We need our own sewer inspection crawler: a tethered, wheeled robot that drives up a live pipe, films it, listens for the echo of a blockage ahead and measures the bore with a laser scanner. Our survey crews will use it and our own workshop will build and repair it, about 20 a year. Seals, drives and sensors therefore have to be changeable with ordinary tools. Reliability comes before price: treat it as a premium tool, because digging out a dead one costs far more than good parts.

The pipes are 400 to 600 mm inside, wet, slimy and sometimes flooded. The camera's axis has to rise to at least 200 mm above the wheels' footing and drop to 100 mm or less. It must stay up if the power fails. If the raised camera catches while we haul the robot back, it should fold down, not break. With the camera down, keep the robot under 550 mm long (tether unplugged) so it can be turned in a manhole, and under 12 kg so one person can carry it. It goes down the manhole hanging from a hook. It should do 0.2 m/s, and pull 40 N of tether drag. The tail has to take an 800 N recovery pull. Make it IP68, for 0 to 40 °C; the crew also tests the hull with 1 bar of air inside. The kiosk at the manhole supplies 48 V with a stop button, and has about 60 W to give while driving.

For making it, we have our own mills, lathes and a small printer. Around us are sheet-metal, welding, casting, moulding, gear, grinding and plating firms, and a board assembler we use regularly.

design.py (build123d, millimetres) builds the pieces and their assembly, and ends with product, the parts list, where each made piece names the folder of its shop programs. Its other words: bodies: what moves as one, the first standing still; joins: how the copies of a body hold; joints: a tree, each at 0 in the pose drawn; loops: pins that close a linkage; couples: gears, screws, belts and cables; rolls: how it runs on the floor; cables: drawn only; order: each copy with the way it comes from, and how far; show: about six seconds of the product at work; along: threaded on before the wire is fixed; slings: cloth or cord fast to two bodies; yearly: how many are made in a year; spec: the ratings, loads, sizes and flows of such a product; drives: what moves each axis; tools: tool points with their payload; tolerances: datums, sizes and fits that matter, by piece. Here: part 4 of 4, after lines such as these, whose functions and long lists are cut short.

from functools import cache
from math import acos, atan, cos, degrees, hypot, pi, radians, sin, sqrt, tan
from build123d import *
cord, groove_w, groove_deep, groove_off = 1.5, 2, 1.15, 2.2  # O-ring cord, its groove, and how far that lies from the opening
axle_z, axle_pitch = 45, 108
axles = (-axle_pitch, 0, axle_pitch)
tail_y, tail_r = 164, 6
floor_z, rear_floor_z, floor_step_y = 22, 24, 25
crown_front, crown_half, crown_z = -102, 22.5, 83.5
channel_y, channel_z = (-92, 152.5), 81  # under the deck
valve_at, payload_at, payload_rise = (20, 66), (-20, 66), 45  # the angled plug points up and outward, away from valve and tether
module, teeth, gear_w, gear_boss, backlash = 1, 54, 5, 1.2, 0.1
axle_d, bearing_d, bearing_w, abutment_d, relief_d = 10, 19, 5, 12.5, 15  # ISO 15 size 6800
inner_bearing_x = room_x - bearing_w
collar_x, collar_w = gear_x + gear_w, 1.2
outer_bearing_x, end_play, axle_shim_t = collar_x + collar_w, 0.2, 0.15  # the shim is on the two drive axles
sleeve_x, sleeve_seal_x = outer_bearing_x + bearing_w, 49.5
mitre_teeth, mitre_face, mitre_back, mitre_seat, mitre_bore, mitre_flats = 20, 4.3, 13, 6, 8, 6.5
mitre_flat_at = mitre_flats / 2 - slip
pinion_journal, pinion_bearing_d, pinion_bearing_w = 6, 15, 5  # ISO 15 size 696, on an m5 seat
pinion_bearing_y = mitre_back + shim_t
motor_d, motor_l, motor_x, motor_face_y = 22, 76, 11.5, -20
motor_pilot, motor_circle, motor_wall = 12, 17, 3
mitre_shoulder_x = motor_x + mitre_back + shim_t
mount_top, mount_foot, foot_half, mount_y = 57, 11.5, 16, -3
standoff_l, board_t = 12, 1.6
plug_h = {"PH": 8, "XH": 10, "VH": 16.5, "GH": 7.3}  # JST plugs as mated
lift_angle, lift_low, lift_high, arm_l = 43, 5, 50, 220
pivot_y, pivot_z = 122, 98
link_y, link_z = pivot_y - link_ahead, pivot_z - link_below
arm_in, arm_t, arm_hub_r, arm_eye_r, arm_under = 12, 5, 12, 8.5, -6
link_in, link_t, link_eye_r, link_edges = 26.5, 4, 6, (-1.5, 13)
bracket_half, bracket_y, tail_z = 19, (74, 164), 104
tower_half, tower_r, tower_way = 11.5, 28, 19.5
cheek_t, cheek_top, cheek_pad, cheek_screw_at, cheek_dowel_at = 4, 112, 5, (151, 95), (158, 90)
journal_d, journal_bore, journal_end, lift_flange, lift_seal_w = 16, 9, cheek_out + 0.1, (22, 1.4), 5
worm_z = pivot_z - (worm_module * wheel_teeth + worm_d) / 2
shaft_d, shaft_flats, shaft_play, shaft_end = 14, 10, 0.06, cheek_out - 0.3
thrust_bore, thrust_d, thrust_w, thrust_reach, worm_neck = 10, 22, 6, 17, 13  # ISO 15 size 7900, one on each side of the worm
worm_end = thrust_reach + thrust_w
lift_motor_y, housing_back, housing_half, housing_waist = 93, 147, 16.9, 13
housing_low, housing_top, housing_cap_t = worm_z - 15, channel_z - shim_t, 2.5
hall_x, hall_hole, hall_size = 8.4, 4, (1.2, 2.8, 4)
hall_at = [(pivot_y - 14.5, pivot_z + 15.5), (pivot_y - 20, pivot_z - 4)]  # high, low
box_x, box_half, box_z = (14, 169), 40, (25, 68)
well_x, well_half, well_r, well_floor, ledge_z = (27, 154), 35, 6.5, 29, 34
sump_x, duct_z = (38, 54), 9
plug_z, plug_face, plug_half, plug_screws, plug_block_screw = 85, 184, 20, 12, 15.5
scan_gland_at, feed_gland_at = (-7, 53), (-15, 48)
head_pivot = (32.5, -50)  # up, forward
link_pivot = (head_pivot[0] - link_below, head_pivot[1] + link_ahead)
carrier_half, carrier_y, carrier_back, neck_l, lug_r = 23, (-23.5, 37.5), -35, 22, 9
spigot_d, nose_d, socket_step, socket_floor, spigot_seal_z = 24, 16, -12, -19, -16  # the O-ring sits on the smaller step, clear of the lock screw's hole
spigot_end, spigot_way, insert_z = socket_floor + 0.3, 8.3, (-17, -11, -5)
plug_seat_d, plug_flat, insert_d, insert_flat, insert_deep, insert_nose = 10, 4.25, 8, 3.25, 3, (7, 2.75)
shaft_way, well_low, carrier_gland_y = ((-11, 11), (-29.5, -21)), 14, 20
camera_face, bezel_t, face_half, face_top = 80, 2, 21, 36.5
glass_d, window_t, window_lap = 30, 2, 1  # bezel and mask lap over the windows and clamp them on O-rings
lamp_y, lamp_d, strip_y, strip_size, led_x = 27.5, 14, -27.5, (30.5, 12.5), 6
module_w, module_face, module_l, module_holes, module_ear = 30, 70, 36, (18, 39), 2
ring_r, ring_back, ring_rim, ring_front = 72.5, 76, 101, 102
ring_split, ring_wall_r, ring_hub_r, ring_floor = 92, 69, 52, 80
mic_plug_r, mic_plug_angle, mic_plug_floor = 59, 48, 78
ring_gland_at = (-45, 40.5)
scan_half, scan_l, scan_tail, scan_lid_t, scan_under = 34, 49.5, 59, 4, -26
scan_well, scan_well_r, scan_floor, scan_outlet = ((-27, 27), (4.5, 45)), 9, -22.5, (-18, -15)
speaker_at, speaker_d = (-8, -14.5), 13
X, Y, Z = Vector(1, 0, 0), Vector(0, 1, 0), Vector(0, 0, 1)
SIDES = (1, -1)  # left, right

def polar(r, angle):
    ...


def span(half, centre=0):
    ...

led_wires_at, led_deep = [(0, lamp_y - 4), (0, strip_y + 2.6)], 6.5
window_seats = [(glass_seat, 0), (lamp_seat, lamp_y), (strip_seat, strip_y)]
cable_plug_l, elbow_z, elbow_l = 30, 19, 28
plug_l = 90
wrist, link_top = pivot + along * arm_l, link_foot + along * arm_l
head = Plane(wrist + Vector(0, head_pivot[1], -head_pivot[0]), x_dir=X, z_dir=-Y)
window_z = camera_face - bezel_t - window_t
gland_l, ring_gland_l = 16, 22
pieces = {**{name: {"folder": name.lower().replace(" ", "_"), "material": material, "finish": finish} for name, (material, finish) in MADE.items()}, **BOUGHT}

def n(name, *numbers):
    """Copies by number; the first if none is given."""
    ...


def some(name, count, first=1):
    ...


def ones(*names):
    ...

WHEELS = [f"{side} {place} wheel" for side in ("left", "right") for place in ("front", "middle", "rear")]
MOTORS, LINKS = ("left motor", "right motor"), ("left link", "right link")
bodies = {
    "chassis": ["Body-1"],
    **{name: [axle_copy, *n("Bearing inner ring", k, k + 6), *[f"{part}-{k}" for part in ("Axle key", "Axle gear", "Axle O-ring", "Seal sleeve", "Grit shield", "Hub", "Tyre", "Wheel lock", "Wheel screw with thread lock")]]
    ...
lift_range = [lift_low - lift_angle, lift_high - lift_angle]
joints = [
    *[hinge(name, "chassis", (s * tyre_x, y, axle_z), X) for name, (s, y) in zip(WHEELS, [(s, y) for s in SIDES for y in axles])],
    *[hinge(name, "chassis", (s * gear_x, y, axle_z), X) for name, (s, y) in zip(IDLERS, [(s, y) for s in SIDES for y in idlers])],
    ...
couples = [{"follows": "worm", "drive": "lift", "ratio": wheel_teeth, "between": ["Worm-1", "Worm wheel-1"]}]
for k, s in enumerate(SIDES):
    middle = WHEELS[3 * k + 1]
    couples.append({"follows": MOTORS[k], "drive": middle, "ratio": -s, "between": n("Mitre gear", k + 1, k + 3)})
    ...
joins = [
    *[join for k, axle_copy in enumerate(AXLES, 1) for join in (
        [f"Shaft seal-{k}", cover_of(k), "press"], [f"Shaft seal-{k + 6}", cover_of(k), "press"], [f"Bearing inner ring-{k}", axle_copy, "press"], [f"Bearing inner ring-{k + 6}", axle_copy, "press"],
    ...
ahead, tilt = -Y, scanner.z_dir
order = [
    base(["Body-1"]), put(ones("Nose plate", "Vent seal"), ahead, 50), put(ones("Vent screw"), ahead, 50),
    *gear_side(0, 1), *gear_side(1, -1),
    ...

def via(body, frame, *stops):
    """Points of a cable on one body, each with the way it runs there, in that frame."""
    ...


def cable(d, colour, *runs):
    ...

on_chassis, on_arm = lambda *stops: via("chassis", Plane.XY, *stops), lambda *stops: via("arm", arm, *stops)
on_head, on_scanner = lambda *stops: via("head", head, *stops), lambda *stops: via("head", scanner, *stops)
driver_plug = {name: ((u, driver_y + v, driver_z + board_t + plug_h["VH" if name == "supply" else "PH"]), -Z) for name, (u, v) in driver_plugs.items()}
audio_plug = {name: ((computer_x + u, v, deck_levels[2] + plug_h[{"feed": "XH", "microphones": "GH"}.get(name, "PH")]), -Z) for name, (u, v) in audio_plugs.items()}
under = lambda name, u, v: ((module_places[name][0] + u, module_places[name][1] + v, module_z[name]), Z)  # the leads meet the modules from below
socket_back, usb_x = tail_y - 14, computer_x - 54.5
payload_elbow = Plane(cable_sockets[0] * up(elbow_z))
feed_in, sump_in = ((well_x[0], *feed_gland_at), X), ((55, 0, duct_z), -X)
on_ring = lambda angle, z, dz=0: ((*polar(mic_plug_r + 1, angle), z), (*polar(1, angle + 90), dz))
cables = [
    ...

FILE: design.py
    *[cable(1, "grey", on_chassis(((hall_x + 1.15, y, z - hall_size[2] / 2), -Z), ((hall_x + 1.15, y, channel_z + 1), -Z), ((13, y, 78.5), X), ((19, y, 73), (0.5, 0, -1)), ((21, 80, 67 + s), -Y),
                                  ((22.5, 40, 68 + s), -Y), ((22.5, 36 - s, 65), -Z), ((22, 80, 62 - s), Y), ((20, 104, 55), (0, 1, -0.7)), driver_plug["limit"]))
      for s, (y, z) in zip(SIDES, hall_at)],
    cable(1.5, "red", on_chassis(((payload_at[0], tail_y - 5, payload_at[1]), -Y), ((-20, 150, 65), (0, -1, -0.3)), ((-21, 130, 57), (0, -1, -0.3)), ((-18.5, 115, 52), (0, -1, -0.5)), driver_plug["payload"])),
    # The payload cable; its bow behind the right cheek is the slack that the lowered lift takes up
    cable(5, "black", via("chassis", payload_elbow, ((elbow_l - 8, 0, 0), X), ((elbow_l, 0, 0), X)),
          on_chassis(((-54.5, 199, 116), (0.35, 0.5, 0.8)), ((-40, 203, 127), (1, -0.2, 0.3)), ((-23.5, 193, 127.5), (0.6, -0.8, -0.15))), on_arm(((box_x[0] - gland_l, *feed_gland_at), X), feed_in)),
    # In the enclosure
    cable(2, "red", on_arm(feed_in, ((36, -4, 60), (0.2, 0.6, 1)), ((45, 10, 75), (0.6, 0.3, 1)), ((54, 14, 81), X), under("converter", -6, 0))),
    cable(1.5, "blue", on_arm(feed_in, ((35, -7, 60), (0.2, 0.5, 1)), ((44, -1, 78), (0.6, 0, 1)), ((60, -3.5, 84), X), ((98, -3, 82), X), under("modem", -6, -3))),
    cable(1.5, "grey", on_arm(feed_in, ((34, -10, 60), (0.2, 0.5, 1)), ((44, -3.5, 76), (0.6, 0, 1)), ((60, -7, 82), X), ((79, -9, 84), X), ((86.5, -10, 78), -Z), audio_plug["feed"])),
    cable(2, "red", on_arm((audio_plug["feed"][0], Z), ((86, -6, 77), (-0.2, 0.7, 1)), ((80, 5, 82), (-1, 1, 0.2)), under("converter", 6, -4))),
    cable(1.5, "red", on_arm((under("converter", 6, 4)[0], -Z), ((80, 17, 83), X), ((98, 9, 83), X), under("modem", -6, 8))),
    cable(2.5, "blue", on_arm((under("modem", -6, -10)[0], -Z), ((97, -8, 81), (-1, 0.3, 0)), ((76, -4, 80), -X), ((56, -3, 79), (-1, 0, -0.3)), ((49, -4, 69), -Z), ((48, -13, 58), (0.3, -0.7, -1)), ((usb_x, -18, 54), X))),
    cable(2.5, "black", on_arm((under("digitiser", -6, 7)[0], -Z), ((49, 2, 82), (-0.3, 1, -0.5)), ((47, 6, 72), -Z), ((49, 2, 61), (0.4, -0.2, -1)), ((usb_x, 1, 56), X))),
    cable(1.5, "black", on_arm(sump_in, ((45, 0, 19), Z), ((41, 16, 58), Z), ((49, 18, 78), (1, 0, 1)), ((62, 18, 80), (1, -0.2, 0)), ((79, 12, 79.5), (1, -0.5, 0)), ((86.5, 8, 74), -Z), audio_plug["camera"])),
    cable(1.5, "yellow", on_arm(sump_in, ((43, -2, 19), Z), ((33, -22, 62), Z), ((33, -23, 76), Z), ((42, -23.5, 84), X), under("digitiser", -9, -6))),
    cable(1.5, "black", on_arm(((well_x[1] + 3, *scan_gland_at), -X), ((150.5, -4, 59), (-0.2, 0.6, 1)), ((147, 2, 68), (-0.1, 0.1, 1)), ((145, -3, 76), (-0.35, -1, 0)), audio_plug["scanner"])),
    cable(2, "orange", on_arm(((plug_face - 10, 0, plug_z), -X), ((148, 0, plug_z), -X), ((136, 16, 93), Y), ((130, 24, 88), (-0.5, 0, -1)), ((131, 8, 84), -Y), ((134.5, 0, 76), -Z), audio_plug["microphones"])),
    # The camera cable slides in the duct and passes under the head's pin; its bow is the slack that the lowered head takes up
    cable(4, "black", on_arm(((60 + cable_plug_l - 8, 0, duct_z), X), ((60 + cable_plug_l, 0, duct_z), X), ((115, 0, box_z[0] - 2.2), X), ((140, 0, duct_z - 1), X), ((156, 0, duct_z - 1), X), ((180, 0, 16), X), ((199, 0, 4), (1, 0, -1.2))),
          on_head(((0, carrier_gland_y, carrier_back - gland_l), Z), ((0, carrier_gland_y, carrier_back + 4), Z))),
    cable(1.5, "black", on_head(((0, carrier_gland_y, carrier_back + 4), Z), ((0, 14, -25), -Y), ((0, 6, -26.5), -Y), ((0, 0, socket_floor - insert_deep + 0.5), Z))),
    cable(1.5, "black", on_head(((0, 0, insert_z[2]), Z), ((0, 0, module_face - module_l), Z))),
    *[cable(1, "white", on_head(((0, 0, insert_z[2]), Z), ((0, s * 2, 29.5), Z), ((0, s * 6, 32.5), Y * s), ((0, s * 16, 32.5), Y * s), ((x, y, 44), Z), ((x, y, camera_face - bezel_t - led_deep), Z), ((u, v, 72.8), (u - x, v - y, 0.5))))
      for s, (x, y), (u, v) in ((1, led_wires_at[0], (0, lamp_y - 2.7)), *[(-1, (k * 0.5, led_wires_at[1][1]), (k * 2.3, strip_y + 1.5)) for k in SIDES])],
    # The microphone cable's cores run a quarter round the ring, so that they are plugged in before its face is closed
    cable(2, "orange", on_head(((*polar(mic_plug_r, mic_plug_angle), ring_split - board_t - plug_h["GH"]), -Z), on_ring(mic_plug_angle + 7, mic_plug_floor + 1.5), on_ring(70, 83), on_ring(95, 84), on_ring(118, 85.5),
                               on_ring(131, 88), ((*ring_gland_at, ring_floor + 2), -Z))),
    # The orange microphone cable and the black scanner cable
    cable(7, "#e8531a", on_head(((*ring_gland_at, ring_floor + 2), -Z), ((*ring_gland_at, ring_back - ring_gland_l), -Z), ((-47, 68, 27), (0, 1, -0.15)), ((-46, 128, 13), (0.05, 1, -0.35)),
                                ((-38, 158, -5), (0.5, 0.55, -0.65))), on_arm(((plug_face + plug_l, 0, plug_z), -X), ((plug_face + 50, 0, plug_z), -X))),
    cable(4, "black", on_scanner(((scan_outlet[0], scan_tail + cable_plug_l - 8, scan_outlet[1]), Y), ((scan_outlet[0], scan_tail + cable_plug_l, scan_outlet[1]), Y)), on_head(((-4, 131, -21), (0.3, 0.05, -0.85))),
          on_arm(((263, 11, 71), (-0.55, 0.3, -0.85)), ((224, 4, 53), (-1, -0.3, -0.1)), ((box_x[1] + gland_l, *scan_gland_at), -X), ((well_x[1] + 3, *scan_gland_at), -X))),
    # In the scanner
    cable(1.5, "black", on_scanner(((scan_outlet[0], scan_tail - 5, scan_outlet[1]), -Y), ((-16, 39.8, scan_outlet[1]), (0.5, -1, 0)))),
    *[cable(1, colour, on_scanner(((scan_outlet[0], scan_tail - 5, z), -Y), ((scan_outlet[0], scan_l - 3, z), -Y), ((-23, 34, z), -Y), ((-22, 13, z), -Y), ((-14, 6.3, z), (1, -0.2, 0)), ((speaker_at[0], 3, z), -Y)))
      for colour, z in zip(("red", "black"), span(0.8, speaker_at[1]))],
]


def held(*features, **more):
    return {"general": "ISO 2768-mK", "features": sum(features, []), **more}


def flats_to(within, *points):
    return [{"at": list(p), "place": within} for p in points]


def bores_to(within, *points):
    return [{"at": list(p), "size": "H7", "position": within} for p in points]


axle_collar = flats_to(0.02, *[(0, -axle_d / 2 - 0.8, z) for z in (collar_x, outer_bearing_x)])
tolerances = {
    # The axles' end play, and the height at which the mitre gears' axes meet
    "Body": held(flats_to(0.03, *[(s * inner_bearing_x, y, axle_z + relief_d / 2 + 1) for s in SIDES for y in axles], (foot_half / 2, mount_y, floor_z))),
    **{f"{side} side cover": held(flats_to(0.03, *[(s * (sleeve_x + end_play), y, axle_z + relief_d / 2 + 1) for y in axles])) for side, s in zip(("Left", "Right"), SIDES)},
    "Axle gear": held(flats_to(0.02, *[(0, -axle_d / 2 - 0.8, z) for z in (-gear_boss, gear_w)])),
    "Stub axle": held(axle_collar),
    "Drive axle": held(axle_collar, flats_to(0.05, (mitre_bore / 2 + 0.3, 0, mitre_shoulder_x))),
    "Pinion shaft": held(flats_to(0.02, *[(0, s * mitre_flat_at, mitre_back - mitre_seat / 2) for s in SIDES])),
    "Motor mount": held(flats_to(0.03, (foot_half / 2, mount_y, floor_z)), bores_to(0.05, *[(s * motor_x, motor_face_y + motor_wall / 2, axle_z) for s in SIDES])),
    "Pinion plate": held(bores_to(0.05, *[(s * motor_x, pinion_bearing_y + pinion_bearing_w / 2, axle_z) for s in SIDES])),
    # The worm's centre distance, to within its shim's range, and the line of the lift's bearings and seals
    "Pivot bracket": held(flats_to(0.05, (bracket_half - 1, pivot_y, crown_z)), bores_to(0.05, *[(s * (tower_half - lift_seal_w / 2), pivot_y, pivot_z) for s in SIDES], *[(s * (bracket_half - 2), link_y, link_z) for s in SIDES])),
    "Deck lid": held(flats_to(0.05, (housing_waist, pivot_y, channel_z), (housing_waist, pivot_y, crown_z))),
    "Worm housing": held(flats_to(0.05, (-housing_waist + 2, pivot_y, housing_top)), bores_to(0.05, (0, pivot_y + worm_end - thrust_w / 2, worm_z))),
    **{f"{side} cheek": held(bores_to(0.05, *[(s * (bracket_half + cheek_t / 2), y, z) for y, z in ((pivot_y, pivot_z), (link_y, link_z))])) for side, s in zip(("Left", "Right"), SIDES)},
    "Lift shaft": held(flats_to(0.02, *[(0, t * (shaft_flats - shaft_play) / 2, s * (arm_in + arm_t / 2)) for s in SIDES for t in SIDES])),
    "Main arm": held(bores_to(0.05, (arm_l, 0, arm_t / 2)), datums=[[arm_l / 2, 0, 0], [shaft_d / 2, 0, arm_t / 2], [0, shaft_flats / 2, arm_t / 2]]),
    "Side link": held(bores_to(0.04, *[(x, 0, link_t / 2) for x in (0, arm_l)])),
    "Head carrier": held(bores_to(0.05, *[(s * (carrier_half - 2), *p) for s in SIDES for p in (head_pivot, link_pivot)])),
    # The squeeze of the windows' O-rings: 0.35, and 0.2 at the least
    "Camera head": held(flats_to(0.03, *[(shape(groove_off).bounding_box().max.X, y, window_z - groove_deep) for shape, y in window_seats], (face_half - 1, 0, window_z + window_t))),
    **{f"{which} lamp window": held(flats_to(0.03, (0, 0, window_t))) for which in ("Upper", "Lower")},
    "together": [["Deck lid", "Pivot bracket"], ["Worm housing", "Pivot bracket"], ["Left cheek", "Pivot bracket"], ["Right cheek", "Pivot bracket"],
                 ["Motor mount", "Pinion plate"], ["Motor mount", "Body"]],
}
product = {
    "name": "Sewer pipe inspection crawler robot",
    "yearly": 20,
    "pieces": pieces,
    "bodies": bodies,
    "joins": joins,
    "joints": joints,
    "loops": [{"between": [name, "head"], "at": list(link_top + X * s * (link_in + link_t / 2)), "axis": list(X)} for name, s in zip(LINKS, SIDES)],
    "couples": couples,
    "slings": [["Left bridle-1", "chassis", "arm"], ["Right bridle-1", "chassis", "arm"]],
    "rolls": {"along": list(ahead), "wheels": [[name, f"Tyre-{k}"] for k, name in enumerate(WHEELS, 1)]},
    "drives": [
        *[{"joint": WHEELS[3 * k + 1], "by": n("Drive gearmotor", k + 1) + n("Drive gearmotor shaft", k + 1), "rated": 2, "peak": 3, "speed": 330} for k in range(2)],
        # Through a worm of 31 % efficiency (barely greased) the gearmotor gives 18 N m. The clutch slips at 20 N m, some 100 N on the raised head,
        # so that a snagged head folds and a hard landing sets the arms down on their rests; the limit switches then zero the lift again.
        {"joint": "lift", "by": ones("Lift gearmotor", "Lift gearmotor shaft"), "rated": 10, "peak": 15, "speed": 4},
        {"joint": "scanner", "by": ones("Lidar base", "Lidar turret"), "rated": 0.002, "peak": 0.005, "speed": 3600},
    ],
    "tools": [{"on": "Camera bezel-1", "at": list(head.from_local_coords((0, 0, camera_face))), "payload_kg": 0}],
    "tolerances": tolerances,
    "cables": cables,
    "order": order,
    "show": [
        {"move": {"lift": lift_range[0], "scanner": 720}, "seconds": 1.5},
        {"light": True, "move": {"roll": 250, "scanner": 1800}, "seconds": 2, "steady": True},
        {"move": {"lift": 0, "scanner": 2520}, "seconds": 1.5},
        {"move": {"roll": 0, "scanner": 3240}, "seconds": 1.5},
    ],
    "spec": {"grams": 9000, "volts": 48, "watts": 60, "ip": 68, "use": "outdoor, wet", "celsius": [0, 40],
             "loads": [{"joint": "lift", "newton_metres": 10}, {"in": "Body-1", "bar": 1}, *[{"on": eye, "newtons": 800, "way": list(Y)} for eye in some("Tow eye", 2)]]},
}
